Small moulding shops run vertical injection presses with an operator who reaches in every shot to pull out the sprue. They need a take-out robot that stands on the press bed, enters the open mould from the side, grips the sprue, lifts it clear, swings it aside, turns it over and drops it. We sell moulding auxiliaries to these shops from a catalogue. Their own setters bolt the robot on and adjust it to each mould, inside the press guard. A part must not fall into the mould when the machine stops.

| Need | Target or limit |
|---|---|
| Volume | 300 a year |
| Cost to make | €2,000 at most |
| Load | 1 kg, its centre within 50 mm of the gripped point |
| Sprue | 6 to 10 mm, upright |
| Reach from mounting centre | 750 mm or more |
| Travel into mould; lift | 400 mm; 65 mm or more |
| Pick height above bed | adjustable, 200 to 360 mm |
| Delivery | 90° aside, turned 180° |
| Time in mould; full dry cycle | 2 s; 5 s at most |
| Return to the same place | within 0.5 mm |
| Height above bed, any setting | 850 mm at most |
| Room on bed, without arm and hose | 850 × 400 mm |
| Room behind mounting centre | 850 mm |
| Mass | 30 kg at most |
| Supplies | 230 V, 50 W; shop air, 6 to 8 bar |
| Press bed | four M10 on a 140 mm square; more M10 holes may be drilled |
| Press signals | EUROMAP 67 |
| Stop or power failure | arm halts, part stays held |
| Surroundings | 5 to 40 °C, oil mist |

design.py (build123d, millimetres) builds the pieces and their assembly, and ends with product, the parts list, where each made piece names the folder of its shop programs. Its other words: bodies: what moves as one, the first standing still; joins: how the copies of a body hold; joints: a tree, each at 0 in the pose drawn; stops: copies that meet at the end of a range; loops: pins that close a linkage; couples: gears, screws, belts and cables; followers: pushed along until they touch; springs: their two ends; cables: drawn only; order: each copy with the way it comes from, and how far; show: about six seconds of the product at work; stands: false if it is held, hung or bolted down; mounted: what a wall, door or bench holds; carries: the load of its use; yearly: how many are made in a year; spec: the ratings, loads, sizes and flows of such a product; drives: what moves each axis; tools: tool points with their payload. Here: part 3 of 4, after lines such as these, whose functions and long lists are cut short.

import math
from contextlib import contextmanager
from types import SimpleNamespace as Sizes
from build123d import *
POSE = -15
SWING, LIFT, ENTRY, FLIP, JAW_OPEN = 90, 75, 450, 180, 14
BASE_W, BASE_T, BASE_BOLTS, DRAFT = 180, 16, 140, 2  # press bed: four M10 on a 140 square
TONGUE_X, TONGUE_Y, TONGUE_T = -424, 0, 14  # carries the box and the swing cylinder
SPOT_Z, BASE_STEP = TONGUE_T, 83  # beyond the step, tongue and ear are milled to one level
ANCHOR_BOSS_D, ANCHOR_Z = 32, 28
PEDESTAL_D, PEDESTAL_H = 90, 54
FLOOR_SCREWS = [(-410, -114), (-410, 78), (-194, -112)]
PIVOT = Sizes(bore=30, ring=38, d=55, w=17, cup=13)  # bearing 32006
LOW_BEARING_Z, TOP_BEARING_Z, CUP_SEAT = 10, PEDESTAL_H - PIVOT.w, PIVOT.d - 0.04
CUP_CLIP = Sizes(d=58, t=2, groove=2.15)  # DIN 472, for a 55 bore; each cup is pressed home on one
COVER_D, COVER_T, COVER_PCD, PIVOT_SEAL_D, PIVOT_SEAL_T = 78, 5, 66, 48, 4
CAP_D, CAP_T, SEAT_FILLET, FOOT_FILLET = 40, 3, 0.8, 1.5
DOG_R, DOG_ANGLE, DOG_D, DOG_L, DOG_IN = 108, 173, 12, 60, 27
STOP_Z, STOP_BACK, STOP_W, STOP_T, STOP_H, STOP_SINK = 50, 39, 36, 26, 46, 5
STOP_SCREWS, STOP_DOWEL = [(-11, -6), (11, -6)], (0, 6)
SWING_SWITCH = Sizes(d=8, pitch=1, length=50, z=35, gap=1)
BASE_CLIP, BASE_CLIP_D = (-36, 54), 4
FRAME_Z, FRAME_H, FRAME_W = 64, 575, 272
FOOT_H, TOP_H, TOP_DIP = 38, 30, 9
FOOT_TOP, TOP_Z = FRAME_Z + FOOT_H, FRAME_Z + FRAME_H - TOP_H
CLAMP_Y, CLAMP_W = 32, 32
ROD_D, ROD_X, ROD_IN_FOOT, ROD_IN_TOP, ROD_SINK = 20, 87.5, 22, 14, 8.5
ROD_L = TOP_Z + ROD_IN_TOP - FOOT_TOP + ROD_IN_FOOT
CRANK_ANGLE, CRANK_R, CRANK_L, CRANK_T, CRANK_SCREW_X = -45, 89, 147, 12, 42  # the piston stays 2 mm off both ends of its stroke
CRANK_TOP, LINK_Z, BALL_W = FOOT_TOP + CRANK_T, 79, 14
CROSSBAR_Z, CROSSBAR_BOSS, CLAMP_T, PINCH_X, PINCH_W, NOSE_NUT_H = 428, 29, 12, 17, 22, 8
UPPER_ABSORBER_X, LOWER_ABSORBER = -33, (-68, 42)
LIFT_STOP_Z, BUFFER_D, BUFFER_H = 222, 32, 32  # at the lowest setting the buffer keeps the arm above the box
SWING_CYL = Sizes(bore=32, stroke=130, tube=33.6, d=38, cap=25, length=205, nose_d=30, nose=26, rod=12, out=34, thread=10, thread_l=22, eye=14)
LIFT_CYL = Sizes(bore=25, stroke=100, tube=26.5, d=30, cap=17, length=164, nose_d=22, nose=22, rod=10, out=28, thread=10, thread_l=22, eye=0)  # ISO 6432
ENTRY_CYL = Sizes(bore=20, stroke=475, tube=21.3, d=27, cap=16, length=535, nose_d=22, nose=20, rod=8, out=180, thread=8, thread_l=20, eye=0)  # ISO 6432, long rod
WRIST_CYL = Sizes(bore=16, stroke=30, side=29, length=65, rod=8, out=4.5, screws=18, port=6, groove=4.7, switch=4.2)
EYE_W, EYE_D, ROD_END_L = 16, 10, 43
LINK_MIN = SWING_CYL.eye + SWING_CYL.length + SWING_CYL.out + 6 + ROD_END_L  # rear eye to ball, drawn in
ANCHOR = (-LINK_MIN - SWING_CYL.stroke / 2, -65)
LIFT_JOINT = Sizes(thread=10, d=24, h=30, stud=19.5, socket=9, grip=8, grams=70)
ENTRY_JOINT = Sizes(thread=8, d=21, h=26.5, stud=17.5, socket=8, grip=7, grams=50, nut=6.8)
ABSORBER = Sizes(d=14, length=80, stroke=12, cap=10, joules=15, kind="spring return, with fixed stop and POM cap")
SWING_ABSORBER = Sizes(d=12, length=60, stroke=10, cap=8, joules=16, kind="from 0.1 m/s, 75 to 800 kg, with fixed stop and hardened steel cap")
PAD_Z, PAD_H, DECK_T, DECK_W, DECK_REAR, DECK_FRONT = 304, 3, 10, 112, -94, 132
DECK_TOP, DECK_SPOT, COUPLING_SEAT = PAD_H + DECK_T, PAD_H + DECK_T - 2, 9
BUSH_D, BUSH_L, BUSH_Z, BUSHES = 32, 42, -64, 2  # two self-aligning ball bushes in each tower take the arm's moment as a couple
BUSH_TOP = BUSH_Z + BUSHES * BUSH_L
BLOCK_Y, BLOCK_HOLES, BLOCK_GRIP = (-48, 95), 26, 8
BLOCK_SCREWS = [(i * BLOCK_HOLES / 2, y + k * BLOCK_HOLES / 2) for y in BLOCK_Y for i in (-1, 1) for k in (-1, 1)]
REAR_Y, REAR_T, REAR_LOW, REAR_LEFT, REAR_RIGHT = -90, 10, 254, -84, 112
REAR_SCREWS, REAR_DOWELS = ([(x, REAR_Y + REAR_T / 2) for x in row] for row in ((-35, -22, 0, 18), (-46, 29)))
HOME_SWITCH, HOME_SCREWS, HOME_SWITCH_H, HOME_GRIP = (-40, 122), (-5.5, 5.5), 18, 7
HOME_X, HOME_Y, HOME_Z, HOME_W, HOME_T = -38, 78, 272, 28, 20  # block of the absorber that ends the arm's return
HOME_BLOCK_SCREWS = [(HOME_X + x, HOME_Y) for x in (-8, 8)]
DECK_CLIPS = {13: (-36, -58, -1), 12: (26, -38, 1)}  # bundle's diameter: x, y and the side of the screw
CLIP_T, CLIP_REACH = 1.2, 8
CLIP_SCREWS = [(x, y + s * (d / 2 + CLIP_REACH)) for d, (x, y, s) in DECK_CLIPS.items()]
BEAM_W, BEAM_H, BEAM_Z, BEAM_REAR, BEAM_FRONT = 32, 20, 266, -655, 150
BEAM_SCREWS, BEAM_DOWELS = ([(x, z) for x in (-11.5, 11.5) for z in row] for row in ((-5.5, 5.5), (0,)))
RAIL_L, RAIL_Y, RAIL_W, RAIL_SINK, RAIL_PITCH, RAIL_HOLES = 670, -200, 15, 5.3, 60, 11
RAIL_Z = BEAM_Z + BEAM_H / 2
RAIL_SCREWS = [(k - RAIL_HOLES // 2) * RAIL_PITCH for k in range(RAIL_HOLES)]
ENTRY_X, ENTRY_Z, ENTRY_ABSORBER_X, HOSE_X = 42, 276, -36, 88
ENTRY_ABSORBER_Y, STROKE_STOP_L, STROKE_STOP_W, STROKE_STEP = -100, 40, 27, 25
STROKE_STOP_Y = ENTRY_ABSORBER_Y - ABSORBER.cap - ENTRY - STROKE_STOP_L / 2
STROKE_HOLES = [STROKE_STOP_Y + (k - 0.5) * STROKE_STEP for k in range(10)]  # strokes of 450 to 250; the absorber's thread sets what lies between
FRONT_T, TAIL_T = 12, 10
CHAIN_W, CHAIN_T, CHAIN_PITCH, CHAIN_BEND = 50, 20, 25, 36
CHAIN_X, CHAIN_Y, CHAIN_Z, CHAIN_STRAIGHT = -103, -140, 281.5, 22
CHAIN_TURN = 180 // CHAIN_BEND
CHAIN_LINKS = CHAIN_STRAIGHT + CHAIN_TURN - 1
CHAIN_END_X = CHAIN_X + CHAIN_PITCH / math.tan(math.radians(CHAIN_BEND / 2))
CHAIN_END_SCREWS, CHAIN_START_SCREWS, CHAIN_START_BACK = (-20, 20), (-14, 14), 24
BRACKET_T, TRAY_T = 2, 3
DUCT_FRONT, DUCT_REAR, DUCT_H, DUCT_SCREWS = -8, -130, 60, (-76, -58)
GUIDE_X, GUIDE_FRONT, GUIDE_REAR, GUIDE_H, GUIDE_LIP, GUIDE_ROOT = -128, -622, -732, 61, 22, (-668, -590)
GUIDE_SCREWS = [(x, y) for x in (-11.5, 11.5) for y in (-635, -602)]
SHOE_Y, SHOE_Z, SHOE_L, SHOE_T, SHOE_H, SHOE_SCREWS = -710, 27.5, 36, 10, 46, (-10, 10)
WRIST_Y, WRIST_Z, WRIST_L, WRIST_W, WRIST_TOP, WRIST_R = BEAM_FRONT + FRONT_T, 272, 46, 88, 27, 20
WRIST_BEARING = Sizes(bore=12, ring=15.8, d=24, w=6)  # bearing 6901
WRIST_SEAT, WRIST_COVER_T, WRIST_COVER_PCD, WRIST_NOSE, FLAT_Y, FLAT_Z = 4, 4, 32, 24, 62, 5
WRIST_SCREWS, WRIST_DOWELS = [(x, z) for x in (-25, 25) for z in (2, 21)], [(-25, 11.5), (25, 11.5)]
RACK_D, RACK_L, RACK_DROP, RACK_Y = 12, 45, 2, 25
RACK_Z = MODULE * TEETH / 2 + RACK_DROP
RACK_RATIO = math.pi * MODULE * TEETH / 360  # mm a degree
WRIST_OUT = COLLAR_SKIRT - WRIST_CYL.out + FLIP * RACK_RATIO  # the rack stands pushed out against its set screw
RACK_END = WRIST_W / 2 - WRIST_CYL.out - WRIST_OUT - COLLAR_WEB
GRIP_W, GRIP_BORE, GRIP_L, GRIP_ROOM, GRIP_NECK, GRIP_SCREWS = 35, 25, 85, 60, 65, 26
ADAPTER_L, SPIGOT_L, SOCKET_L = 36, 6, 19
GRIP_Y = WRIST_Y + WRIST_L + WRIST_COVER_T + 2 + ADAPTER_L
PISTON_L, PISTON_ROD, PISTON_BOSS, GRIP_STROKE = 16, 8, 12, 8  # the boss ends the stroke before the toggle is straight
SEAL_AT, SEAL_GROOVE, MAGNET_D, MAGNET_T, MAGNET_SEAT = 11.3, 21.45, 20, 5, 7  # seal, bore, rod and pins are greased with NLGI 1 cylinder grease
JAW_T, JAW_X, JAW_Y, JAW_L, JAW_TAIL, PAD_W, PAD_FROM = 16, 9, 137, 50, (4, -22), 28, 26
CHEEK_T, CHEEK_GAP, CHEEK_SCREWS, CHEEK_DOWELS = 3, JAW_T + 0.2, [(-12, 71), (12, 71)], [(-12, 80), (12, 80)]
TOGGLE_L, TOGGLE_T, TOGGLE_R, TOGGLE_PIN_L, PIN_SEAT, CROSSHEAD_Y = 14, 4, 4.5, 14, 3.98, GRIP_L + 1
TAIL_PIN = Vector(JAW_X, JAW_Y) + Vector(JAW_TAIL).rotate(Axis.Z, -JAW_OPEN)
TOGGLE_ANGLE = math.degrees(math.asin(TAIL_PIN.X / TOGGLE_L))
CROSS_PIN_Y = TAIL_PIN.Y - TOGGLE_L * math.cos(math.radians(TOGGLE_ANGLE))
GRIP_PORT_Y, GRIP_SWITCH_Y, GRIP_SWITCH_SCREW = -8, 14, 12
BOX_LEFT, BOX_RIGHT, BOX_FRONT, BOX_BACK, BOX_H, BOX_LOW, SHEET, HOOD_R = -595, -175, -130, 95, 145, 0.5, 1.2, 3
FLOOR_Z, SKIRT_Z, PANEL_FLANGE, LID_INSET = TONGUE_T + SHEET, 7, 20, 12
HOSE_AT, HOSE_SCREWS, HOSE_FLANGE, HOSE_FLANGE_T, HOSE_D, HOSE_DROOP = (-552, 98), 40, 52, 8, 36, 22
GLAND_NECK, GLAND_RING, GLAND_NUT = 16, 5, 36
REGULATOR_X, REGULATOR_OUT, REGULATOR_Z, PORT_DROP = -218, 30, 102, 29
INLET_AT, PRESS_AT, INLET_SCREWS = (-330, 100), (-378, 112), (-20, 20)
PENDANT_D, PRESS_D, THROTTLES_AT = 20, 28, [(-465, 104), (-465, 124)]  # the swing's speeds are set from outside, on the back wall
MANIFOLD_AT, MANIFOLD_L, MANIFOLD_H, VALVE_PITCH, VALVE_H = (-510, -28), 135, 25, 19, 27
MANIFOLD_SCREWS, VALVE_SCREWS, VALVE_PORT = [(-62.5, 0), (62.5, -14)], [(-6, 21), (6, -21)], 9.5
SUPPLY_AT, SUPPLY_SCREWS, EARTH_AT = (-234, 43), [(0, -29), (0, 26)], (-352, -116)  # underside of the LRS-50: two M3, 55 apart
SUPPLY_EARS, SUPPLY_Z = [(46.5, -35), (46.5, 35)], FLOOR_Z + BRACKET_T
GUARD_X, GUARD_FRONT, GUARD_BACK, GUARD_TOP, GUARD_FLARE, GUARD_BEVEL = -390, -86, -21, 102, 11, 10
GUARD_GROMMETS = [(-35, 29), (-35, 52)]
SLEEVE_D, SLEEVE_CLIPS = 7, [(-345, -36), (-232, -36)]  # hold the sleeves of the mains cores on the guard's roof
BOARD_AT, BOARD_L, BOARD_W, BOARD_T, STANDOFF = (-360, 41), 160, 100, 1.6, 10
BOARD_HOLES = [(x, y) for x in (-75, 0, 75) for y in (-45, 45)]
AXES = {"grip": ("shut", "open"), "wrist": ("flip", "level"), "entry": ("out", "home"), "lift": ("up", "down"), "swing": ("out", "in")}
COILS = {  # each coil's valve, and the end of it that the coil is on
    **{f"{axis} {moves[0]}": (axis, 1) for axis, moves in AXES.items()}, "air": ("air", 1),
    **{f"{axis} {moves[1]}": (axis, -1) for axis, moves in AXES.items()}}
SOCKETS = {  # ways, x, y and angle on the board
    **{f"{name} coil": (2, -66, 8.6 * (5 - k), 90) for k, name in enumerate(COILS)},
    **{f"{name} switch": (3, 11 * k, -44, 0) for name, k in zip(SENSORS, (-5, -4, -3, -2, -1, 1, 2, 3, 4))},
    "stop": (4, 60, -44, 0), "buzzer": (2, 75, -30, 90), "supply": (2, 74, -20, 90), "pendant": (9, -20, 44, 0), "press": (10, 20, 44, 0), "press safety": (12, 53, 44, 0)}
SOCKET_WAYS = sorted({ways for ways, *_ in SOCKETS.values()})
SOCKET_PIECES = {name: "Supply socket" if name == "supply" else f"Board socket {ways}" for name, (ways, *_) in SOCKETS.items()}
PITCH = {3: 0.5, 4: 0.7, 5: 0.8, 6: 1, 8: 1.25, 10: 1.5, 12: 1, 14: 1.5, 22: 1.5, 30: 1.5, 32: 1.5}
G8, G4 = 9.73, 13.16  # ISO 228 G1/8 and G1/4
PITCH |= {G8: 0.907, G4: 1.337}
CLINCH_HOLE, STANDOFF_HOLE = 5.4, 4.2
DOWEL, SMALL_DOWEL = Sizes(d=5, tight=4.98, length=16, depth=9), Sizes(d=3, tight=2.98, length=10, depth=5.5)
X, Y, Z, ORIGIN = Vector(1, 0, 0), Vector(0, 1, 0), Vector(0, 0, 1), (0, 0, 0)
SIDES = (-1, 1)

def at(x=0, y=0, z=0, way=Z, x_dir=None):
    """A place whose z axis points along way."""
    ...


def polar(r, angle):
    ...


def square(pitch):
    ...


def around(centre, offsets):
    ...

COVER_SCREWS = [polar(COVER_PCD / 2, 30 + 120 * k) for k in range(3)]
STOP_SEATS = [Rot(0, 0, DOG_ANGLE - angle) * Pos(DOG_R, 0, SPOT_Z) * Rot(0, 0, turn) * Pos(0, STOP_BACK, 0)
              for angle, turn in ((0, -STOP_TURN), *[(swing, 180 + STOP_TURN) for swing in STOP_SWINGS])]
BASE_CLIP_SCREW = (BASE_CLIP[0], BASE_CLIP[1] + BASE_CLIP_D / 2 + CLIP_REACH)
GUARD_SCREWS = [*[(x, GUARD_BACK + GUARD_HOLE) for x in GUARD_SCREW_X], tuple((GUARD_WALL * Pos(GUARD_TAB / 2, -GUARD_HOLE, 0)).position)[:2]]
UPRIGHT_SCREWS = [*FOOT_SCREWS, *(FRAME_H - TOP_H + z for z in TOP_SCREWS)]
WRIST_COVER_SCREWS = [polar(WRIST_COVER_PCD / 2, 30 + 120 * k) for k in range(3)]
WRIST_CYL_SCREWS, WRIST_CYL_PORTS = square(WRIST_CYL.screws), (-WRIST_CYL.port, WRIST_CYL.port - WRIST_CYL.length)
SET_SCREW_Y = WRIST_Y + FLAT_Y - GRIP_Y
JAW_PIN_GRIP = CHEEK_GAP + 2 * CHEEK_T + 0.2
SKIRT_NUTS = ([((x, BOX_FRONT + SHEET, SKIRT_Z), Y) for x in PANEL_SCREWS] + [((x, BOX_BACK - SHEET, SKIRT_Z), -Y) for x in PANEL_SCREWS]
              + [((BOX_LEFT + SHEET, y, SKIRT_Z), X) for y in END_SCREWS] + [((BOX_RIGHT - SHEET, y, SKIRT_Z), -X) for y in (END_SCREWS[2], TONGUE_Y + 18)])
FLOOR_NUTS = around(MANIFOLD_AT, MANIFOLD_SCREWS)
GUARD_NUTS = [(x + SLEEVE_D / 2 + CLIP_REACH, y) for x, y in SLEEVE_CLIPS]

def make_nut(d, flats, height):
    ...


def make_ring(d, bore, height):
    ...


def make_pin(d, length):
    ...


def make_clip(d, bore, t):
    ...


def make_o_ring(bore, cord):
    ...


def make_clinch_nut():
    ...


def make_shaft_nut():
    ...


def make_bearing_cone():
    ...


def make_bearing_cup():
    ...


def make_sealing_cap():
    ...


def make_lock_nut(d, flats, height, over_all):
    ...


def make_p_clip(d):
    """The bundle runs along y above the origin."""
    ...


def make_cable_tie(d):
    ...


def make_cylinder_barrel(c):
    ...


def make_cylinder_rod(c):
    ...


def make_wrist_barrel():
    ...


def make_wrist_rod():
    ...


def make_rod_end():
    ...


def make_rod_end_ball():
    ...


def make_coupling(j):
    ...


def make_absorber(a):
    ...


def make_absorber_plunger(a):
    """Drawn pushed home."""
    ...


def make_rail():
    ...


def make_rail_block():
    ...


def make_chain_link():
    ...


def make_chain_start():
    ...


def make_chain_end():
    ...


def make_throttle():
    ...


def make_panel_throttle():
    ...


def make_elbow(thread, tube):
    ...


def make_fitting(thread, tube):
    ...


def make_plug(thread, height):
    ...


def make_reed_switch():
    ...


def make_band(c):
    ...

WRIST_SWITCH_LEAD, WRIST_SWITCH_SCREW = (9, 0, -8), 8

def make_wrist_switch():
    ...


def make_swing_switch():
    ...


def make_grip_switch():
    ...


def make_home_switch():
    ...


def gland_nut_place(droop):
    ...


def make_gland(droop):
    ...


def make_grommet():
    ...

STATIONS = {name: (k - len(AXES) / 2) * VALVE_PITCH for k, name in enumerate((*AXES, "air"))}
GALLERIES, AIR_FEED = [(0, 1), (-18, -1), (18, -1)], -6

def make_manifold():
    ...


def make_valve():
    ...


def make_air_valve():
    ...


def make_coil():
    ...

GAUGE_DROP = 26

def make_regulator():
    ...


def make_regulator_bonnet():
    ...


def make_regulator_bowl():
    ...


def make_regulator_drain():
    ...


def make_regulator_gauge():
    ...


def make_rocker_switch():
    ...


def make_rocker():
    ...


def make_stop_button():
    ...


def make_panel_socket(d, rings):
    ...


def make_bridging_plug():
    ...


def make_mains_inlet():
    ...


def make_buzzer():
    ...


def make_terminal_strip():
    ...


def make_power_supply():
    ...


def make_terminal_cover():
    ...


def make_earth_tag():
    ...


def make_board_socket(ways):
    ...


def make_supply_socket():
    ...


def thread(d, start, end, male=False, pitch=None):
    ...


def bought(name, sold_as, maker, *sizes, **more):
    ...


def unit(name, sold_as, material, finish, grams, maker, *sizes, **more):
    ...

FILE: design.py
bought("Lock nut M4", "ISO10511 M4", make_lock_nut, 4, 7, 3.2, 5)
bought("Lock nut M10", "ISO7040 M10", make_lock_nut, 10, 16, 8.4, 11.4)
bought("Rod nut M10", "ISO4035 M10x1.25", make_nut, 10, 16, 5)
bought("Washer M10", "ISO7089 M10", make_ring, 20, 10.5, 2)
bought("Clinch nut", "CLINCH M4", make_clinch_nut)
bought("Standoff", f"STANDOFF M3x{STANDOFF}", make_ring, STANDOFF_HOLE, 3, STANDOFF)
bought("Earth stud", "STUD M4x12", make_pin, 4, 12)
unit("Swing dog", f"hardened dowel pin ISO 8734 A, {DOG_D} x {DOG_L}", "hardened steel", "ground steel", 53, make_pin, DOG_D, DOG_L)
for title, m, long in (("Toggle pin", 4, TOGGLE_PIN_L), ("Cheek dowel", 4, JAW_T + 2 * CHEEK_T), ("Dowel", DOWEL.d, DOWEL.length),
                       ("Small dowel", SMALL_DOWEL.d, SMALL_DOWEL.length)):
    bought(title, f"ISO2338 {m}x{long}", make_pin, m, long)
bought("Anchor clip", "DIN6799 8", make_clip, 16, 8, 1)
bought("Jaw clip", "DIN6799 4", make_clip, 9, 4, 0.7)
bought("Piston seal", "ORING 21x2", make_o_ring, 21, 2, material="rubber NBR")
bought("Adapter seal", "ORING 25x1.5", make_o_ring, GRIP_BORE, 1.5, material="rubber NBR")
unit("Piston magnet", "ring magnet 20 x 10 x 5, magnetised along, neodymium", "neodymium magnet", "nickel", 8.8, make_ring, MAGNET_D, 10, MAGNET_T)
TAPER_BEARING = "taper roller bearing 32006 X, 30 x 55 x 17, C0 44 kN"
unit("Pivot bearing inner", TAPER_BEARING, "bearing steel", "ground steel", 114, make_bearing_cone)
unit("Pivot bearing outer", TAPER_BEARING, "bearing steel", "ground steel", 56, make_bearing_cup)
unit("Pivot circlip", "bore circlip DIN 472 55 x 2, groove 58 x 2.15", "spring steel", "blackened spring steel", 8.3, make_clip, CUP_CLIP.d, 49, CUP_CLIP.t, flexible=True)
unit("Pivot seal", "shaft sealing ring G 38 x 48 x 4", "rubber NBR", "black rubber", 5, make_ring, PIVOT_SEAL_D + 0.06, PIVOT.ring, PIVOT_SEAL_T)
unit("Sealing cap", "bore sealing cap 55 x 8, rubber on steel", "rubber NBR", "black rubber", 16, make_sealing_cap)
bought("Wrist bearing inner", "BEARING 6901", make_ring, WRIST_BEARING.ring, WRIST_BEARING.bore, WRIST_BEARING.w)
bought("Wrist bearing outer", "BEARING 6901", make_ring, WRIST_BEARING.d, WRIST_BEARING.ring + 0.1, WRIST_BEARING.w)
for title, m, pitch, flats, high, grams in (("Absorber nut", 14, 1.5, 19, 5, 6), ("Nose nut", 22, 1.5, 27, NOSE_NUT_H, 16), ("Socket nut", 20, 1, 23, 2, 2.4),
                                            ("Button nut", 22, 1, 25, 3, 5), ("Swing absorber nut", 12, 1, 14, 4, 2), ("Switch nut", 8, 1, 13, 4, 3),
                                            ("Press socket nut", 28, 1, 32, 3, 6), ("Throttle nut", 12, 1, 14, 3, 1.5)):
    unit(title, f"lock nut M{m} x {pitch}", "steel", "nickel", grams, make_nut, m, flats, high, threads=[thread(m, 0, high, pitch=pitch)])
unit("Shaft nut", "bearing lock nut KM6, M30 x 1.5, self-locking", "steel", "steel", 43, make_shaft_nut, threads=[thread(PIVOT.bore, 0, 7)])
for bundle in (BASE_CLIP_D, SLEEVE_D, *DECK_CLIPS):
    unit(f"P-clip {bundle}", f"nylon P-clip {bundle} mm, 10 wide, M4, black", "PA6", "black plastic", 1, make_p_clip, bundle, flexible=True)
unit("Cable tie", "nylon cable tie, 3.6 wide, closed on an 11 mm bundle", "PA66", "black plastic", 0.5, make_cable_tie, 10.8)
unit("Ball bush", "linear ball bush 20 x 32 x 42, self-aligning, ten tracks, two wipers, C 4000 N, C0 4400 N", "bearing steel", "ground steel", 66,
     make_ring, BUSH_D, ROD_D + 0.04, BUSH_L)
unit("Bush circlip", "bore circlip DIN 472 32 x 1.2, groove 33.7 x 1.3", "spring steel", "blackened spring steel", 2.3, make_clip, 33.7, 27.5, 1.2, flexible=True)

for title, c, sold_as, grams in (("Swing", SWING_CYL, "rear eye", (520, 290)), ("Lift", LIFT_CYL, "flat rear", (225, 152)),
                                 ("Entry", ENTRY_CYL, "long rod", (296, 303))):
    sold_as = f"round air cylinder {c.bore} x {c.stroke}, magnetic piston, {sold_as}"
    ports = [thread(G8, (0, c.d / 2, z), (0, c.d / 2 - 6, z)) for z in (-c.cap / 2, c.cap / 2 - c.length)]
    unit(f"{title} cylinder", sold_as, "stainless steel 304 and aluminium", "aluminium", grams[0], make_cylinder_barrel, c,
         threads=ports + ([] if c.eye else [thread(c.nose_d, 0, c.nose, True)]))
    unit(f"{title} piston rod", sold_as, "stainless steel", "chrome", grams[1], make_cylinder_rod, c, threads=[thread(c.thread, c.out, c.out + c.thread_l, True, 1.25)])
unit("Wrist cylinder", "compact air cylinder 16 x 30, inside thread M4", "aluminium", "aluminium", 104, make_wrist_barrel,
     threads=[thread(5, (0, -WRIST_CYL.side / 2, z), (0, -9.5, z)) for z in WRIST_CYL_PORTS])
unit("Wrist piston rod", "compact air cylinder 16 x 30, inside thread M4", "stainless steel", "stainless steel", 22, make_wrist_rod,
     threads=[thread(4, WRIST_CYL.out, WRIST_CYL.out - 10)])
ROD_END = "female rod end M10 x 1.25, right-hand, bore 10, 14 kN"
unit("Rod end", ROD_END, "zinc steel", "zinc steel", 55, make_rod_end, threads=[thread(10, (-ROD_END_L, 0, 0), (20 - ROD_END_L, 0, 0), pitch=1.25)])
unit("Rod end ball", ROD_END, "bearing steel", "chrome", 17, make_rod_end_ball)
for title, j in (("Lift", LIFT_JOINT), ("Entry", ENTRY_JOINT)):
    unit(f"{title} coupling", f"floating joint M{j.thread} x 1.25, {j.d} across", "steel", "zinc steel", j.grams, make_coupling, j,
         threads=[thread(j.thread, 0, -j.stud, True, 1.25), thread(j.thread, j.h, j.h - j.socket, pitch=1.25)])
for title, a, cap, grams in (("Absorber", ABSORBER, "POM", (70, 8)), ("Swing absorber", SWING_ABSORBER, "hardened steel", (40, 8))):
    sold_as = f"hydraulic shock absorber M{a.d} x {PITCH[a.d]}, stroke {a.stroke}, {a.joules} J, {a.kind}"
    unit(title, sold_as, "steel", "blackened steel", grams[0], make_absorber, a, threads=[thread(a.d, 0, -a.length, True)])
    unit(f"{title} plunger", sold_as, cap, "steel", grams[1], make_absorber_plunger, a)
RAIL = f"profile rail and carriage 15, standard, {RAIL_L} long, 11.4 kN"
unit("Rail", RAIL, "bearing steel", "ground steel", 970, make_rail)
unit("Rail block", RAIL, "bearing steel", "ground steel", 180, make_rail_block,
     threads=[thread(4, (*p, PAD_Z - RAIL_Z), (*p, PAD_Z - RAIL_Z - 5)) for p in square(BLOCK_HOLES)])
CHAIN = "cable drag chain 16 x 38, pitch 25, radius 38, with end connectors"
unit("Chain link", CHAIN, "PA6-GF30", "black plastic", 11, make_chain_link)
unit("Chain start", CHAIN, "PA6-GF30", "black plastic", 15, make_chain_start)
unit("Chain end", CHAIN, "PA6-GF30", "black plastic", 15, make_chain_end, threads=[thread(4, (CHAIN_PITCH, 0, z), (CHAIN_PITCH - 12, 0, z)) for z in CHAIN_END_SCREWS])
for title, droop, sold_as in (("Box gland", HOSE_DROOP, "conduit gland M32 x 1.5, angled, for 36 mm conduit"),
                              ("Arm gland", 0, "conduit gland M32 x 1.5, straight, for 36 mm conduit")):
    unit(title, sold_as, "PA6", "black plastic", 40, make_gland, droop, threads=[thread(32, 0, -9, True)])
    unit(f"{title} seal", sold_as, "rubber NBR", "white plastic", 2, make_ring, 43, 34, GLAND_RING)
unit("Grommet", "rubber grommet for a 16 mm hole, 16 x 12", "rubber", "black rubber", 1.3, make_grommet, flexible=True)
unit("Throttle", "one-way flow control elbow G1/8, 6 mm tube, meter-out", "brass and PBT", "nickel", 20, make_throttle, threads=[thread(G8, 0, -5, True)])
unit("Panel throttle", "one-way flow control, in line, for a 12 mm panel hole, 6 mm tube", "brass and PBT", "nickel", 26, make_panel_throttle, threads=[thread(12, 0, 8, True)])
unit("Swing elbow", "air elbow PL6-01, G1/8 to 6 mm tube", "brass and PBT", "black plastic", 12, make_elbow, G8, 6, threads=[thread(G8, 0, -4, True)])
unit("Wrist elbow", "push-in elbow M5, 4 mm tube, with throttle", "brass and PBT", "black plastic", 6, make_elbow, 5, 4, threads=[thread(5, 0, -4, True)])
unit("Supply elbow", "air elbow PL8-02, G1/4 to 8 mm tube", "brass and PBT", "black plastic", 22, make_elbow, G4, 8, threads=[thread(G4, 0, -4, True)])
for title, size, m, tube, grams in (("Fitting 6", "G1/8", G8, 6, 14), ("Fitting 4", "G1/8", G8, 4, 12), ("Supply fitting", "G1/4", G4, 8, 20),
                                    ("Gripper fitting", "M5", 5, 4, 5)):
    unit(title, f"air connector PC{tube}, short, {size} to {tube} mm tube", "brass", "nickel", grams, make_fitting, m, tube, threads=[thread(m, 0, -4, True)])
unit("Port plug", "screw plug G1/8", "brass", "nickel", 7, make_plug, G8, 4, threads=[thread(G8, 0, -5, True)])
unit("Silencer", "sintered silencer G1/4, flat", "bronze", "brass", 12, make_plug, G4, 9, threads=[thread(G4, 0, -5, True)])
unit("Manifold", "valve manifold, 5 stations and a supply station, G1/4, with pilot galleries and gaskets", "aluminium", "aluminium", 330, make_manifold,
     threads=[*[thread(G4, (s * MANIFOLD_L / 2, y, 12), (s * (MANIFOLD_L / 2 - 9), y, 12)) for y, s in GALLERIES],
              *[thread(3, (u + x, y, MANIFOLD_H), (u + x, y, MANIFOLD_H - 7)) for u in STATIONS.values() for x, y in VALVE_SCREWS]])
COIL_THREADS = [thread(8, (0, s * 30, VALVE_H / 2), (0, s * 24, VALVE_H / 2)) for s in SIDES]
unit("Valve", "pneumatic solenoid valve body 5/3, spring centred, closed middle, external pilot air, G1/8", "aluminium", "aluminium", 62, make_valve,
     threads=[*COIL_THREADS, *[thread(G8, (0, s * VALVE_PORT, VALVE_H), (0, s * VALVE_PORT, VALVE_H - 7)) for s in SIDES]])
unit("Air valve", "pneumatic soft-start and exhaust valve body 3/2, normally closed, for the manifold", "aluminium", "aluminium", 66, make_air_valve, threads=COIL_THREADS[1:])
unit("Valve coil", "solenoid pilot and coil with plug, 24 V DC 3 W", "PA6 over copper", "black plastic", 58, make_coil, threads=[thread(8, 0, -5, True)])
REGULATOR = "filter regulator G1/4, 0.5 to 8.5 bar, with gauge and shut-off coupling"
unit("Regulator", REGULATOR, "aluminium", "aluminium", 210, make_regulator,
     threads=[thread(G4, (20, 0, -PORT_DROP), (11, 0, -PORT_DROP)), thread(30, -59, -53, pitch=1.5), thread(G8, (0, -20, -GAUGE_DROP), (0, -13, -GAUGE_DROP))])
unit("Regulator bonnet", REGULATOR, "POM", "black plastic", 45, make_regulator_bonnet, threads=[thread(30, 0, 20, True, 1.5)])
unit("Regulator bowl", REGULATOR, "PC", "clear", 15, make_regulator_bowl, threads=[thread(30, -59, -54, True, 1.5), thread(6, -86, -83)])
unit("Regulator drain", REGULATOR, "POM", "black plastic", 2.5, make_regulator_drain, threads=[thread(6, -86, -83, True)])
unit("Regulator gauge", REGULATOR, "ABS", "white plastic", 20, make_regulator_gauge, threads=[thread(G8, 0, -6, True)])
unit("Regulator nut", "panel nut M30 x 1.5", "POM", "black plastic", 5, make_nut, 30, 35, 8, threads=[thread(30, 0, 8, pitch=1.5)])
for title, c in (("Lift", LIFT_CYL), ("Entry", ENTRY_CYL)):
    unit(f"{title} switch band", f"switch band clip for a {c.bore} mm round cylinder", "stainless steel", "black plastic", 3, make_band, c, flexible=True)
unit("Reed switch", "reed switch 24 V for band mounting", "PBT", "black plastic", 4, make_reed_switch)
unit("Wrist switch", "reed switch 24 V for a 4 mm groove, with an angled lead", "PBT", "black plastic", 0.6, make_wrist_switch,
     threads=[thread(2.5, (0, 0, WRIST_SWITCH_SCREW), (WRIST_CYL.groove, 0, WRIST_SWITCH_SCREW), pitch=0.45)])
unit("Swing switch", "inductive proximity switch M8 x 1, 50 long, 24 V, PNP, 200 mA, 2 mm", "brass and PBT", "nickel", 12, make_swing_switch,
     threads=[thread(SWING_SWITCH.d, 0, -SWING_SWITCH.length, True, SWING_SWITCH.pitch)])
unit("Grip switch", "magnetic gripper switch 24 V, PNP, with a taught window, screw-on", "PBT", "black plastic", 4, make_grip_switch)
unit("Home switch", "inductive proximity switch 18 x 18, 24 V, PNP, 5 mm, all metals", "PBT", "orange plastic", 25, make_home_switch)
ROCKER = "lit mains switch KCD4, cut-out 28.5 x 22, 2-pole, 16 A, 230 V"
unit("Mains switch", ROCKER, "PA66", "black plastic", 11, make_rocker_switch)
unit("Mains rocker", ROCKER, "PC", "#a02820 plastic", 4, make_rocker)
unit("Stop button", "stop push button 22 mm, red, latching, 2 NC with positive opening, 24 V 5 A", "PC", "#a02820 plastic", 22, make_stop_button, threads=[thread(22, 0, -14, True, 1)])
for title, m, rings, grams in (("Pendant socket", PENDANT_D, (9,), 19), ("Press socket", PRESS_D, (16, 8), 36)):
    unit(title, f"GX aviation connector, {m} mm panel socket, {sum(rings)} pins, 5 A", "zinc alloy", "nickel", grams, make_panel_socket, m, rings, threads=[thread(m, 0, 11, True, 1)])
unit("Bridging plug", "GX aviation blind plug, 20 mm, 9 contacts, 5-6 and 7-8 bridged", "zinc alloy", "nickel", 14, make_bridging_plug, threads=[thread(PENDANT_D, -6, 0, pitch=1)])
unit("Mains inlet", "fused mains inlet AC-03, 10 A, 250 V, with a T2A fuse", "PA6", "black plastic", 18, make_mains_inlet)
unit("Buzzer", "piezo buzzer 24 V 15 mA, flanged", "ABS", "black plastic", 8, make_buzzer)
unit("Terminal strip", "terminal strip, 3 poles, 2.5 mm2, 400 V, screw-on", "PA66", "white plastic", 18, make_terminal_strip)
SUPPLY = "mains power supply LRS-50-24, 24 V 2.2 A, with terminal cover"
unit("Power supply", SUPPLY, "aluminium", "aluminium", 230, make_power_supply, threads=[thread(3, (*p, 0), (*p, 4)) for p in SUPPLY_SCREWS])
unit("Terminal cover", SUPPLY, "PC", "clear", 3, make_terminal_cover)
unit("Toothed washer", "serrated lock washer DIN 6798 A, M4", "spring steel", "zinc steel", 0.2, make_ring, 8, 4.3, 0.5)

unit("Earth tag", "ring terminal M4, 1.5 mm2", "copper", "tin", 1, make_earth_tag)
for ways in SOCKET_WAYS:
    unit(f"Board socket {ways}", f"JST XH header and plug, {ways} ways, 3 A", "PA66", "white plastic", 0.25 * ways, make_board_socket, ways)
unit("Supply socket", "JST VH header and plug, 2 ways, 10 A", "PA66", "white plastic", 1.2, make_supply_socket)


# ---------------------------------------------------------------- places and order of assembly

# Every thread that has no lock nut is set with medium-strength thread locker, and every air thread with sealant.
BED = Rot(0, 0, 90)
FRAME = BED * Rot(0, 0, POSE)
BALL = Vector(*polar(CRANK_R, CRANK_ANGLE + POSE), LINK_Z)
LINK = BALL - Vector(*ANCHOR, LINK_Z)
STRUT = BED * Pos(*ANCHOR, LINK_Z) * Rot(0, 0, math.degrees(math.atan2(LINK.Y, LINK.X)))  # x runs from the anchor to the crank
PLACES, BODIES, ORDER, JOINS = {}, {"base": []}, [], []


def datum(body):
    """The coordinates in which a body's places are given."""
    return {"base": BED, "swing in plunger": BED, "swing out plunger": BED, "swing barrel": STRUT, "swing rod": STRUT}.get(body, FRAME)


def point(place, p=ORIGIN):
    return (place * Pos(*p)).position


def heading(place, way=Z):
    return point(place, way) - place.position


def fit(piece, body, *places):
    """Adds copies of a piece to a body, and gives their names."""
    known = PLACES.setdefault(piece, [])
    names = [f"{piece}-{len(known) + k + 1}" for k in range(len(places))]
    known += [datum(body) * place for place in places]
    BODIES.setdefault(body, []).extend(names)
    return names


def step(names, body, way, travel=70, **more):
    ORDER.append({"put": names, **(more or {"from": heading(datum(body), way), "travel": travel})})


def put(piece, body, *places, way=None, travel=70, join=None, **more):
    """Fits copies and puts them in, each along its own axis unless a way is given."""
    names, by_way = fit(piece, body, *places), {}
    for name, place in zip(names, places):
        by_way.setdefault(tuple(round(v, 6) for v in way or heading(place)), []).append(name)
        if join:
            JOINS.append([name, *join])
    for own, some in by_way.items():
        step(some, body, Vector(own), travel, **more)


@contextmanager
def group(name, body, way, travel=100, **more):
    """What is put in here is built aside and goes in as one."""
    first = len(ORDER)
    yield
    ORDER[first:] = [{"group": name, "steps": ORDER[first:]}]
    step([f"@{name}"], body, way, travel, **more)


def bearing(title, place, inner, outer, way, travel):
    step(fit(f"{title} bearing inner", inner, place) + fit(f"{title} bearing outer", outer, place), inner, way, travel)


def cylinder_ports(place, c, front, rear):
    """Seats of a round cylinder's two throttles, with the ways that their tubes leave."""
    return [place * at(0, c.d / 2, z, Y, way) for z, way in ((-c.cap / 2, front), (c.cap / 2 - c.length, rear))]


def at_piston(c, out):
    """The middle of the piston when the rod is this far out."""
    return at(z=out - (c.length + c.stroke) / 2)


def reed_switches(title, body, c, places):
    for place in places:
        band = fit(f"{title} switch band", body, place * at(z=-7))
        put("Reed switch", body, place * at(c.tube / 2), way=heading(place, X), travel=16, join=(*band, "clamp"))
        step(band, body, Z, in_place="wound")
        JOINS.append([*band, f"{title} cylinder-1", "clamp"])


def absorber(title, body, plunger, place, out, way=None):
    step(fit(title, body, place) + fit(f"{title} plunger", plunger, place * at(z=out)), body, way or heading(place), 70 if way else 110)


def earth_point(sheet, place):
    put("Earth stud", "base", place * at(z=-SHEET), way=heading(place, -Z), travel=15, join=(sheet, "press"))
    for piece, z in (("Toothed washer", 0), ("Earth tag", 0.5), ("Nut M4", 1.3)):
        put(piece, "base", place * at(z=z))


# Base and pivot
BEARINGS = [at(z=PEDESTAL_H, way=-Z), at(z=LOW_BEARING_Z)]
with group("spindle", "base", Z):
    put("Base", "base", at())
    for place in BEARINGS:
        put("Pivot circlip", "base", place * at(z=PIVOT.w), way=heading(place, -Z))
        put("Pivot bearing outer", "base", place, way=heading(place, -Z), join=("Base-1", "press"))
    with group("shaft", "base", Z):
        put("Pivot shaft", "frame", at())
        put("Pivot bearing inner", "frame", BEARINGS[0], join=("Pivot shaft-1", "press"))
    put("Pivot bearing inner", "frame", BEARINGS[1], way=-Z)
    put("Shaft nut", "frame", at(z=LOW_BEARING_Z - 7), way=-Z)  # tightened until the shaft drags with 0.5 N m
    put("Sealing cap", "base", at(z=0.5), way=-Z, join=("Base-1", "press"))
with group("cover", "base", Z):
    put("Pivot cover", "base", at(z=PEDESTAL_H))
    put("Pivot seal", "base", at(z=PEDESTAL_H + COVER_T - PIVOT_SEAL_T), join=("Pivot cover-1", "press"))
put("Sunk screw M4x12", "base", *[at(*p, PEDESTAL_H + COVER_T) for p in COVER_SCREWS])
SWING_ABSORBERS = {end: place * at(0, DOG_D / 2 + SWING_ABSORBER.cap - STOP_BACK, STOP_Z - SPOT_Z, -Y) for end, place in zip(("swing in", "swing out"), STOP_SEATS)}
SWING_SWITCHES = [place * at(0, DOG_D / 2 + SWING_SWITCH.gap - STOP_BACK, SWING_SWITCH.z - SPOT_Z, -Y) for place in STOP_SEATS[:2]]
for k, (end, place) in enumerate(zip(SWING_ABSORBERS, STOP_SEATS)):
    with group(f"{end} stop", "base", Z):
        put("Stop block", "base", place)
        put("Dowel", "base", place * at(*STOP_DOWEL, DOWEL.length / 2, -Z), join=(f"Stop block-{k + 1}", "press"))
        absorber("Swing absorber", "base", f"{end} plunger", SWING_ABSORBERS[end], SWING_ABSORBER.stroke)
        put("Swing absorber nut", "base", place * at(0, STOP_T / 2, STOP_Z - SPOT_Z, Y))
        put("Swing switch", "base", SWING_SWITCHES[k])
        put("Switch nut", "base", place * at(0, -STOP_T / 2, SWING_SWITCH.z - SPOT_Z, -Y))
    put("Cap screw M5x50", "base", *[place * at(*p, STOP_H - STOP_SINK) for p in STOP_SCREWS])
put(f"P-clip {BASE_CLIP_D}", "base", at(*BASE_CLIP, BASE_T, Z, Y))
put("Pan screw M4x8", "base", at(*BASE_CLIP_SCREW, BASE_T + 2 * CLIP_T))

# Floor of the box
MANIFOLD = at(*MANIFOLD_AT, FLOOR_Z)
VALVES = {name: MANIFOLD * at(x, 0, MANIFOLD_H) for name, x in STATIONS.items()}
OUTLETS = {(name, s): place * at(0, s * VALVE_PORT, VALVE_H) for name, place in VALVES.items() for s in SIDES}
COIL_PLACES = {coil: VALVES[valve] * at(0, s * 30, VALVE_H / 2, Y * s, X * -s) for coil, (valve, s) in COILS.items()}
BOARD = at(*BOARD_AT, TONGUE_T + STANDOFF)
SOCKET_PLACES = {name: BOARD * at(x, y, BOARD_T) * Rot(0, 0, angle) for name, (_, x, y, angle) in SOCKETS.items()}
AIR_IN = MANIFOLD * at(MANIFOLD_L / 2, 0, 12, X)
EARTH = at(*EARTH_AT, FLOOR_Z)
with group("floor", "base", Z):
    put("Box floor", "base", at())
    for place in [at(*(Vector(p) + way * SHEET), way) for p, way in SKIRT_NUTS] + [at(*p, TONGUE_T, -Z) for p in FLOOR_NUTS]:
        put("Clinch nut", "base", place, travel=15, join=("Box floor-1", "press"))
    put("Standoff", "base", *[at(*p, TONGUE_T) for p in around(BOARD_AT, BOARD_HOLES)], way=-Z, join=("Box floor-1", "press"))
    earth_point("Box floor-1", EARTH)
put("Button screw M5x12", "base", *[at(*p, FLOOR_Z) for p in FLOOR_SCREWS])

# Swing cylinder, with its ports down, and its guard
SWING_OUT = LINK.length - LINK_MIN
SWING_PLACE = at(SWING_CYL.eye + SWING_CYL.length, 0, 0, X, -Y)
SWING_PORTS = cylinder_ports(SWING_PLACE, SWING_CYL, *[(-Z).rotate(Axis.Y, angle) for angle in (20, 60)])
SWING_LEVER = CRANK_R * math.sin(math.radians(SWING / 2))  # at both ends; also half the stroke
CRANK_PIN = polar(CRANK_R, CRANK_ANGLE)
put("Anchor post", "base", at(*ANCHOR, ANCHOR_Z))
with group("swing drive", "base", Z):
    step(fit("Swing cylinder", "swing barrel", SWING_PLACE) + fit("Swing piston rod", "swing rod", SWING_PLACE * at(z=SWING_OUT)), "base", Z)
    put("Rod nut M10", "swing rod", at(LINK.length - ROD_END_L - 5, 0, 0, X))
    step(fit("Rod end", "swing rod", at(LINK.length)) + fit("Rod end ball", "frame", at(*CRANK_PIN, LINK_Z)), "swing rod", X)
    put("Swing elbow", "swing barrel", *SWING_PORTS)
put("Anchor clip", "base", at(*ANCHOR, LINK_Z + EYE_W / 2 + 0.32), way=-X, travel=30)
with group("guard", "base", Z):
    put("Cylinder guard", "base", at())
    put("Clinch nut", "base", *[at(*p, GUARD_TOP - SHEET, -Z) for p in GUARD_NUTS], travel=15, join=("Cylinder guard-1", "press"))
    put("Grommet", "base", *[at(GUARD_X, *p, -X) for p in GUARD_GROMMETS])
    put(f"P-clip {SLEEVE_D}", "base", *[at(*p, GUARD_TOP) for p in SLEEVE_CLIPS])
    put("Pan screw M4x8", "base", *[at(*p, GUARD_TOP + 2 * CLIP_T) for p in GUARD_NUTS])
put("Button screw M5x12", "base", *[at(*p, FLOOR_Z + SHEET) for p in GUARD_SCREWS])

# Supply, valves and board
with group("supply", "base", Z):
    put("Supply plate", "base", at(*SUPPLY_AT, FLOOR_Z))
    step([fit(piece, "base", at(*SUPPLY_AT, SUPPLY_Z))[0] for piece in ("Power supply", "Terminal cover")], "base", Z)
    put("Pan screw M3x5", "base", *[at(*p, FLOOR_Z, -Z) for p in around(SUPPLY_AT, SUPPLY_SCREWS)])
put("Button screw M5x12", "base", *[at(*p, SUPPLY_Z) for p in around(SUPPLY_AT, SUPPLY_EARS)])
with group("valve island", "base", Z):
    put("Manifold", "base", MANIFOLD)
    put("Valve", "base", *[VALVES[axis] for axis in AXES])
    put("Air valve", "base", VALVES["air"])
    put("Cap screw M3x30", "base", *[place * at(*p, VALVE_H) for place in VALVES.values() for p in VALVE_SCREWS])
    put("Valve coil", "base", *COIL_PLACES.values())
    put("Fitting 6", "base", *[OUTLETS[name, s] for name in ("entry", "lift", "swing") for s in SIDES])
    put("Fitting 4", "base", OUTLETS["grip", -1], OUTLETS["wrist", -1], OUTLETS["wrist", 1])
    put("Port plug", "base", OUTLETS["grip", 1])
    put("Supply fitting", "base", AIR_IN)
    put("Silencer", "base", *[MANIFOLD * at(s * MANIFOLD_L / 2, y, 12, X * s) for y, s in GALLERIES[1:]])
put("Cap screw M4x30", "base", *[MANIFOLD * at(*p, MANIFOLD_H) for p in MANIFOLD_SCREWS])
with group("controller", "base", Z):
    put("Control board", "base", BOARD)
    for title in dict.fromkeys(SOCKET_PIECES.values()):
        put(title, "base", *[SOCKET_PLACES[name] for name in SOCKETS if SOCKET_PIECES[name] == title], join=("Control board-1", "solder"))
put("Pan screw M3x6", "base", *[BOARD * at(*p, BOARD_T) for p in BOARD_HOLES])

# Foot, rods and crank
with group("foot", "frame", Z):
    put("Frame foot", "frame", at(z=FRAME_Z))
    put("Swing dog", "frame", at(*polar(DOG_R, DOG_ANGLE), FRAME_Z + DOG_IN, -Z), join=("Frame foot-1", "press"))
    put("Crank plate", "frame", at(z=FOOT_TOP))
    put("Cap screw M8x20", "frame", *[at(s * CRANK_SCREW_X, 0, CRANK_TOP - 8) for s in SIDES])
    put("Guide rod", "frame", *[at(s * ROD_X, 0, FOOT_TOP - ROD_IN_FOOT) for s in SIDES])
    put("Cap screw M8x20", "frame", *[at(s * ROD_X, 0, FRAME_Z + ROD_SINK, -Z) for s in SIDES])
put("Shaft cap", "frame", at(z=CRANK_TOP))
put("Sunk screw M8x20", "frame", at(z=CRANK_TOP + CAP_T - 0.05))
put("Cap screw M8x30", "frame", at(CLAMP_W / 2, CLAMP_Y, FRAME_Z + FOOT_H / 2, X))
JOINS.append(["Frame foot-1", "Pivot shaft-1", "clamp"])
put("Crank spacer", "frame", at(*CRANK_PIN, LINK_Z + BALL_W / 2), way=-Y)
put("Washer M10", "frame", at(*CRANK_PIN, CRANK_TOP))
put("Hexagon bolt M10x60", "frame", at(*CRANK_PIN, CRANK_TOP + 2))
put("Lock nut M10", "frame", at(*CRANK_PIN, LINK_Z - BALL_W / 2, -Z), travel=30)

# Carriage, crossbar and the rest of the frame
LOWER_ABSORBER_PLACE = at(*LOWER_ABSORBER, LIFT_STOP_Z + CLAMP_T + ABSORBER.cap, -Z)
UPPER_ABSORBER_PLACE = at(UPPER_ABSORBER_X, 0, PAD_Z + DECK_SPOT + 8 + LIFT + ABSORBER.cap, -Z)
ENTRY_ABSORBER_PLACE = at(ENTRY_ABSORBER_X, ENTRY_ABSORBER_Y, ENTRY_Z, -Y)
HOME_ABSORBER_PLACE = at(HOME_X, BEAM_FRONT - ABSORBER.cap, HOME_Z, Y)
put("Buffer", "frame", at(-ROD_X, 0, FOOT_TOP), travel=ROD_L)
put("Lift stop", "frame", at(-ROD_X, 0, LIFT_STOP_Z), travel=ROD_L, join=("Guide rod-1", "clamp"))
put("Cap screw M5x20", "frame", at(-ROD_X - PINCH_X, -PINCH_W / 2, LIFT_STOP_Z + CLAMP_T / 2, -Y))
with group("carriage", "frame", Z, ROD_L):
    put("Carriage", "carriage", at(z=PAD_Z))
    for k in range(BUSHES):
        put("Ball bush", "carriage", *[at(s * ROD_X, 0, PAD_Z + BUSH_Z + k * BUSH_L) for s in SIDES], travel=100)
    put("Bush circlip", "carriage", *[at(s * ROD_X, 0, PAD_Z + BUSH_TOP + 0.05) for s in SIDES])
    put("Cap screw M8x10", "carriage", at(UPPER_ABSORBER_X, 0, PAD_Z + DECK_SPOT))  # strikes the upper absorber
    put("Lift coupling", "carriage", at(z=PAD_Z + COUPLING_SEAT))
    absorber("Absorber", "carriage", "lower plunger", LOWER_ABSORBER_PLACE, 0)
    put("Absorber nut", "carriage", at(*LOWER_ABSORBER, PAD_Z + DECK_SPOT))
    put("Home switch", "carriage", at(*HOME_SWITCH, PAD_Z), way=-Z)
    put("Cap screw M3x30", "carriage", *[at(HOME_SWITCH[0] + x, HOME_SWITCH[1], PAD_Z + HOME_GRIP) for x in HOME_SCREWS])
    put("Lock nut M3", "carriage", *[at(HOME_SWITCH[0] + x, HOME_SWITCH[1], PAD_Z - HOME_SWITCH_H, -Z) for x in HOME_SCREWS])
    put("Home block", "carriage", at(HOME_X, HOME_Y, HOME_Z), way=-Z)
    put("Cap screw M5x16", "carriage", *[at(*p, PAD_Z + BLOCK_GRIP) for p in HOME_BLOCK_SCREWS])
    for bundle, (x, y, s) in DECK_CLIPS.items():
        put(f"P-clip {bundle}", "carriage", at(x, y, PAD_Z + DECK_TOP, Z, Y * s))
    put("Pan screw M4x8", "carriage", *[at(*p, PAD_Z + DECK_TOP + 2 * CLIP_T) for p in CLIP_SCREWS])
put("Crossbar", "frame", at(z=CROSSBAR_Z), travel=250)
JOINS += [["Crossbar-1", f"Guide rod-{k}", "clamp"] for k in (1, 2)]
put("Cap screw M5x20", "frame", *[at(s * (ROD_X + PINCH_X), -PINCH_W / 2, CROSSBAR_Z + CLAMP_T / 2, -Y) for s in SIDES])
absorber("Absorber", "frame", "upper plunger", UPPER_ABSORBER_PLACE, ABSORBER.stroke, Z)
put("Absorber nut", "frame", at(UPPER_ABSORBER_X, 0, CROSSBAR_Z + CLAMP_T))
put("Frame top", "frame", at(z=TOP_Z))
put("Cap screw M8x20", "frame", *[at(s * ROD_X, 0, TOP_Z + TOP_H - ROD_SINK) for s in SIDES])
for s in SIDES:
    put("Upright", "frame", at(s * FRAME_W / 2, 0, FRAME_Z, Z, X * s), way=X * s, travel=25)
    put("Button screw M6x12", "frame", *[at(s * FRAME_W / 2, 0, FRAME_Z + z, X * s) for z in UPRIGHT_SCREWS], travel=25)
LIFT_PLACE, LIFT_JOINT_TOP = at(0, 0, CROSSBAR_Z + CROSSBAR_BOSS + NOSE_NUT_H, -Z), PAD_Z + COUPLING_SEAT + LIFT_JOINT.h
LIFT_OUT = LIFT_PLACE.position.Z - LIFT_CYL.out - LIFT_CYL.thread_l - (LIFT_JOINT_TOP - LIFT_JOINT.grip)
LIFT_PORTS = cylinder_ports(LIFT_PLACE, LIFT_CYL, Z, Z)
LIFT_SWITCHES = [LIFT_PLACE * at_piston(LIFT_CYL, out) for out in (LIFT_OUT - LIFT, LIFT_OUT)]
with group("lift drive", "frame", Z, 350):
    step(fit("Lift cylinder", "frame", LIFT_PLACE) + fit("Lift piston rod", "carriage", LIFT_PLACE * at(z=LIFT_OUT)), "frame", Z)
    put("Nose nut", "frame", LIFT_PLACE, travel=160)  # locks the cylinder with its ports to the rear
    put("Rod nut M10", "carriage", at(z=LIFT_JOINT_TOP), way=-Z)
reed_switches("Lift", "frame", LIFT_CYL, LIFT_SWITCHES)
put("Throttle", "frame", *LIFT_PORTS)

# Arm
with group("beam", "arm", -Z, path=[-Z * 15, heading(FRAME, -Y * 300)]):
    put("Beam", "arm", at(z=BEAM_Z))
    put("Rail", "arm", at(0, RAIL_Y, RAIL_Z))
    put("Cap screw M4x16", "arm", *[at(0, RAIL_Y + y, RAIL_Z + RAIL_W - RAIL_SINK) for y in RAIL_SCREWS])
    put("Rail block", "carriage", *[at(0, y, RAIL_Z) for y in BLOCK_Y], way=Y, travel=250)
put("Cap screw M4x12", "carriage", *[at(*p, PAD_Z + BLOCK_GRIP) for p in BLOCK_SCREWS])
put("Rear plate", "carriage", at(0, REAR_Y, BEAM_Z), way=-Y, travel=600)
put("Dowel", "carriage", *[at(*p, PAD_Z - DOWEL.length / 2) for p in REAR_DOWELS], join=("Carriage-1", "press"))
put("Cap screw M5x16", "carriage", *[at(*p, PAD_Z + BLOCK_GRIP) for p in REAR_SCREWS])
ENTRY_PLACE = at(ENTRY_X, REAR_Y, ENTRY_Z, Y, -X)
ENTRY_PORTS = cylinder_ports(ENTRY_PLACE, ENTRY_CYL, -X, Z)
ENTRY_JOINT_END = BEAM_FRONT - ENTRY_JOINT.nut - ENTRY_JOINT.h
ENTRY_OUT = ENTRY_JOINT_END + ENTRY_JOINT.grip - ENTRY_CYL.thread_l - ENTRY_CYL.out - REAR_Y
ENTRY_SWITCH = ENTRY_PLACE * at_piston(ENTRY_CYL, ENTRY_OUT + ENTRY) * Rot(0, 0, 90)
step(fit("Entry cylinder", "carriage", ENTRY_PLACE) + fit("Entry piston rod", "arm", ENTRY_PLACE * at(z=ENTRY_OUT)), "arm", -Y, 260)
put("Nose nut", "carriage", at(ENTRY_X, REAR_Y + REAR_T, ENTRY_Z, Y), travel=260)
reed_switches("Entry", "carriage", ENTRY_CYL, [ENTRY_SWITCH])
put("Throttle", "carriage", *ENTRY_PORTS)
absorber("Absorber", "carriage", "entry plunger", ENTRY_ABSORBER_PLACE, ABSORBER.stroke)
put("Absorber nut", "carriage", at(ENTRY_ABSORBER_X, REAR_Y, ENTRY_Z, -Y))
absorber("Absorber", "carriage", "home plunger", HOME_ABSORBER_PLACE, 0)
put("Absorber nut", "carriage", at(HOME_X, HOME_Y - HOME_T / 2, HOME_Z, -Y), path=[heading(FRAME, -Y * 16), -Z * 60])
put("Stroke stop", "arm", at(-BEAM_W / 2, STROKE_STOP_Y, BEAM_Z), way=-X)
put("Cap screw M5x35", "arm", *[at(-BEAM_W / 2 - STROKE_STOP_W, y, BEAM_Z, -X) for y in STROKE_HOLES[:2]])
put("Tail plate", "arm", at(0, BEAM_REAR - TAIL_T, BEAM_Z), way=-Y)
put("Cap screw M4x16", "arm", *[at(x, BEAM_REAR - TAIL_T, BEAM_Z + z, -Y) for x, z in BEAM_SCREWS])
put("Thin nut M8", "arm", at(ENTRY_X, ENTRY_JOINT_END, ENTRY_Z, -Y), way=Y)
put("Small dowel", "arm", *[at(x, BEAM_FRONT - SMALL_DOWEL.length / 2, BEAM_Z + z, Y) for x, z in BEAM_DOWELS], join=("Beam-1", "press"))
with group("front end", "arm", Y):  # the piston rod is turned into the floating joint
    put("Front plate", "arm", at(0, BEAM_FRONT, BEAM_Z))
    put("Small dowel", "arm", *[at(x, WRIST_Y - SMALL_DOWEL.length / 2, WRIST_Z + z, Y) for x, z in WRIST_DOWELS], join=("Front plate-1", "press"))
    with group("entry joint", "arm", -Y):
        put("Entry coupling", "arm", at(ENTRY_X, BEAM_FRONT - ENTRY_JOINT.nut, ENTRY_Z, -Y))
        put("Nut M8", "arm", at(ENTRY_X, BEAM_FRONT, ENTRY_Z, -Y), way=Y)
put("Cap screw M4x16", "arm", *[at(x, WRIST_Y - 4.5, BEAM_Z + z, Y) for x, z in BEAM_SCREWS])

# Wrist
WRIST = at(0, WRIST_Y, WRIST_Z)
WRIST_PLACE = WRIST * at(WRIST_W / 2, RACK_Y, RACK_Z, -X, -Y)
WRIST_PORTS = [WRIST_PLACE * at(0, -WRIST_CYL.side / 2, z, -Y, X) for z in WRIST_CYL_PORTS]
WRIST_SWITCHES = [WRIST_PLACE * at_piston(WRIST_CYL, WRIST_OUT - turn * RACK_RATIO) * at(WRIST_CYL.side / 2 - WRIST_CYL.groove) for turn in (0, FLIP)]
WRIST_COVER = WRIST * at(0, WRIST_L, 0, Y, -X)
with group("wrist", "arm", Y):
    put("Wrist housing", "arm", WRIST)
    bearing("Wrist", WRIST * at(0, WRIST_SEAT, 0, Y), "gripper", "arm", Y, 70)
    with group("wrist drive", "arm", X):
        step(fit("Wrist cylinder", "arm", WRIST_PLACE) + fit("Wrist piston rod", "rack", WRIST_PLACE * at(z=WRIST_OUT)), "arm", X)
        put("Stop collar", "rack", WRIST_PLACE * at(z=WRIST_OUT + WRIST_CYL.out))
        put("Wrist rack", "rack", WRIST * at(RACK_END, RACK_Y, RACK_Z, -X, -Z))
    put("Cap screw M3x70", "arm", *[WRIST_PLACE * at(*p, -WRIST_CYL.length, -Z) for p in WRIST_CYL_SCREWS], travel=80)
    put("Wrist pinion", "gripper", WRIST * at(way=Y, x_dir=-Z))
    bearing("Wrist", WRIST * at(0, WRIST_L - WRIST_BEARING.w, 0, Y), "gripper", "arm", Y, 70)
    put("Wrist cover", "arm", WRIST_COVER)
    put("Sunk screw M3x10", "arm", *[WRIST_COVER * at(*p, WRIST_COVER_T) for p in WRIST_COVER_SCREWS])
    put("Set screw M6x16", "arm", WRIST * at(RACK_END - RACK_L - 16, RACK_Y, RACK_Z, -X))  # levels the jaws
    put("Thin nut M6", "arm", WRIST * at(-WRIST_W / 2, RACK_Y, RACK_Z, -X))
    put("Wrist elbow", "arm", *WRIST_PORTS)
    put("Wrist switch", "arm", *WRIST_SWITCHES, way=X)
    put("Set screw M2.5x4", "arm", *[place * at(4, 0, WRIST_SWITCH_SCREW, X) for place in WRIST_SWITCHES])
JOINS += [[f"Wrist bearing inner-{k}", "Wrist pinion-1", "press"] for k in (1, 2)]
for x, z in WRIST_SCREWS[::-1]:
    put("Cap screw M5x20", "arm", WRIST * at(x, -FRONT_T, z, -Y), path=[heading(FRAME, -Y * 22), -Z * 80])

GRIP = at(0, GRIP_Y, WRIST_Z)
HALVES = {"right": GRIP, "left": GRIP * Rot(0, 180, 0)}
PISTON = GRIP * at(0, SPIGOT_L, 0, Y)
GRIP_PORT = GRIP * at(-GRIP_W / 2, GRIP_PORT_Y, 0, -X)
GRIP_SWITCH = GRIP * at(-GRIP_W / 2, GRIP_SWITCH_Y, GRIP_SWITCH_SCREW, -X, -Y)
with group("gripper", "arm", Y):
    put("Gripper body", "gripper", GRIP)
    put("Cheek dowel", "gripper", *[GRIP * at(*p, -JAW_T / 2 - CHEEK_T) for p in CHEEK_DOWELS], join=("Gripper body-1", "press"))
    put("Gripper spring", "gripper", PISTON * at(z=PISTON_L), way=-Y)
    with group("piston", "arm", -Y):
        put("Gripper piston", "piston", PISTON)
        put("Piston seal", "piston", PISTON * at(z=SEAL_AT), way=-Y)
        put("Piston magnet", "piston", PISTON * at(0, 0, MAGNET_SEAT, -Z), join=("Gripper piston-1", "glue"))
    put("Crosshead", "piston", GRIP * at(0, CROSSHEAD_Y), way=Y)
    for k, (side, half) in enumerate(HALVES.items(), 1):
        with group(f"{side} finger", "arm", heading(half, X)):
            put("Jaw", f"{side} jaw", half * at(JAW_X, JAW_Y) * Rot(0, 0, -JAW_OPEN))
            put("Toggle link", f"{side} toggle", half * at(0, CROSS_PIN_Y, 0.05) * Rot(0, 0, -TOGGLE_ANGLE), way=-Y)
            put("Toggle pin", f"{side} jaw", half * at(TAIL_PIN.X, TAIL_PIN.Y, -TOGGLE_PIN_L / 2), join=(f"Jaw-{k}", "press"))
    put("Toggle pin", "piston", GRIP * at(0, CROSS_PIN_Y, -TOGGLE_PIN_L / 2), join=("Crosshead-1", "press"))
    put("Gripper cheek", "gripper", *[half * at(z=CHEEK_GAP / 2) for half in HALVES.values()])
    put("Button screw M3x10", "gripper", *[half * at(*p, CHEEK_GAP / 2 + CHEEK_T) for half in HALVES.values() for p in CHEEK_SCREWS])
    put("Jaw pin", "gripper", *[GRIP * at(s * JAW_X, JAW_Y, CHEEK_GAP / 2 + CHEEK_T) for s in SIDES])
    put("Jaw clip", "gripper", *[GRIP * at(s * JAW_X, JAW_Y, CHEEK_GAP / 2 + CHEEK_T - JAW_PIN_GRIP - 0.72, Z, -Y) for s in SIDES], way=Y, travel=12)
    put("Adapter seal", "gripper", GRIP * at(0, 0.6, 0, -Y))
    put("Gripper adapter", "gripper", GRIP, way=-Y)
    put("Cap screw M3x30", "gripper", *[GRIP * at(x, 12 - ADAPTER_L, z, -Y) for x, z in square(GRIP_SCREWS)])
    put("Gripper fitting", "gripper", GRIP_PORT)
    put("Grip switch", "gripper", GRIP_SWITCH)
    put("Pan screw M3x6", "gripper", GRIP_SWITCH * at(z=2))
put("Set screw M6x10", "gripper", GRIP * at(0, SET_SCREW_Y, FLAT_Z + 10))


# Cable chain
def chain_bend(k, rolled=0):
    """The angle at pin k once the loop has rolled on by so many links."""
    return CHAIN_BEND if 0 < k + rolled - CHAIN_STRAIGHT <= CHAIN_TURN else 0


CHAIN_PLACES = [at(CHAIN_X, CHAIN_Y + CHAIN_PITCH, CHAIN_Z, Z, -Y)]
for k in range(1, CHAIN_LINKS + 2):
    CHAIN_PLACES.append(CHAIN_PLACES[-1] * Pos(CHAIN_PITCH, 0, 0) * Rot(0, 0, chain_bend(k)))
CHAIN_BODIES = ["carriage", *[f"chain link {k}" for k in range(1, CHAIN_LINKS + 1)], "arm"]
UNDER_BEAM = BEAM_Z - BEAM_H / 2
put("Chain duct", "carriage", at(z=REAR_LOW), way=-Y, travel=120)
put("Button screw M4x10", "carriage", *[at(x, REAR_Y + REAR_T / 2, REAR_LOW - TRAY_T, -Z) for x in DUCT_SCREWS])
for piece, body, place in zip(["Chain start", *["Chain link"] * CHAIN_LINKS, "Chain end"], CHAIN_BODIES, CHAIN_PLACES):
    put(piece, body, place, in_place="opened")  # the side plates snap over the pins
put("Button screw M4x14", "carriage", *[at(CHAIN_X - CHAIN_T / 2 - TRAY_T, CHAIN_Y + CHAIN_START_BACK, CHAIN_Z + z, -X) for z in CHAIN_START_SCREWS])
put("Lock nut M4", "carriage", *[at(CHAIN_X - CHAIN_T / 2 + 5, CHAIN_Y + CHAIN_START_BACK, CHAIN_Z + z, X) for z in CHAIN_START_SCREWS], travel=25)
put("Cap screw M4x20", "arm", *[at(CHAIN_END_X, BEAM_REAR, CHAIN_Z + z, Y) for z in CHAIN_END_SCREWS], travel=30)
with group("chain guide", "arm", -X, path=[-Z * 0.4, heading(FRAME, -X * 160)]):
    put("Chain guide", "arm", at(z=UNDER_BEAM))
    put("Guide shoe", "arm", at(GUIDE_X + TRAY_T, SHOE_Y, UNDER_BEAM + SHOE_Z), way=-Y)
    put("Button screw M6x12", "arm", *[at(GUIDE_X, SHOE_Y, UNDER_BEAM + SHOE_Z + z, -X) for z in SHOE_SCREWS])
put("Button screw M4x10", "arm", *[at(*p, UNDER_BEAM - TRAY_T, -Z) for p in GUIDE_SCREWS])
ARM_GLAND = at(HOSE_X, REAR_Y, ENTRY_Z, -Y)
step(fit("Arm gland", "carriage", ARM_GLAND) + fit("Arm gland seal", "carriage", ARM_GLAND * gland_nut_place(0)), "arm", -Y)


# Walls and hood of the box
def outside(p, off=0):
    return at(p[0], BOX_FRONT - off, p[1], -Y)


def inside(p, off=0):
    return at(p[0], BOX_FRONT + SHEET + off, p[1], Y)


BOX_GLAND = outside(HOSE_AT)
REGULATOR_PLACE = at(REGULATOR_X, BOX_FRONT - REGULATOR_OUT, REGULATOR_Z)
AIR_OUT = REGULATOR_PLACE * at(20, 0, -PORT_DROP, X, -Z)
INLET = at(INLET_AT[0], BOX_BACK, INLET_AT[1], Y, -X)
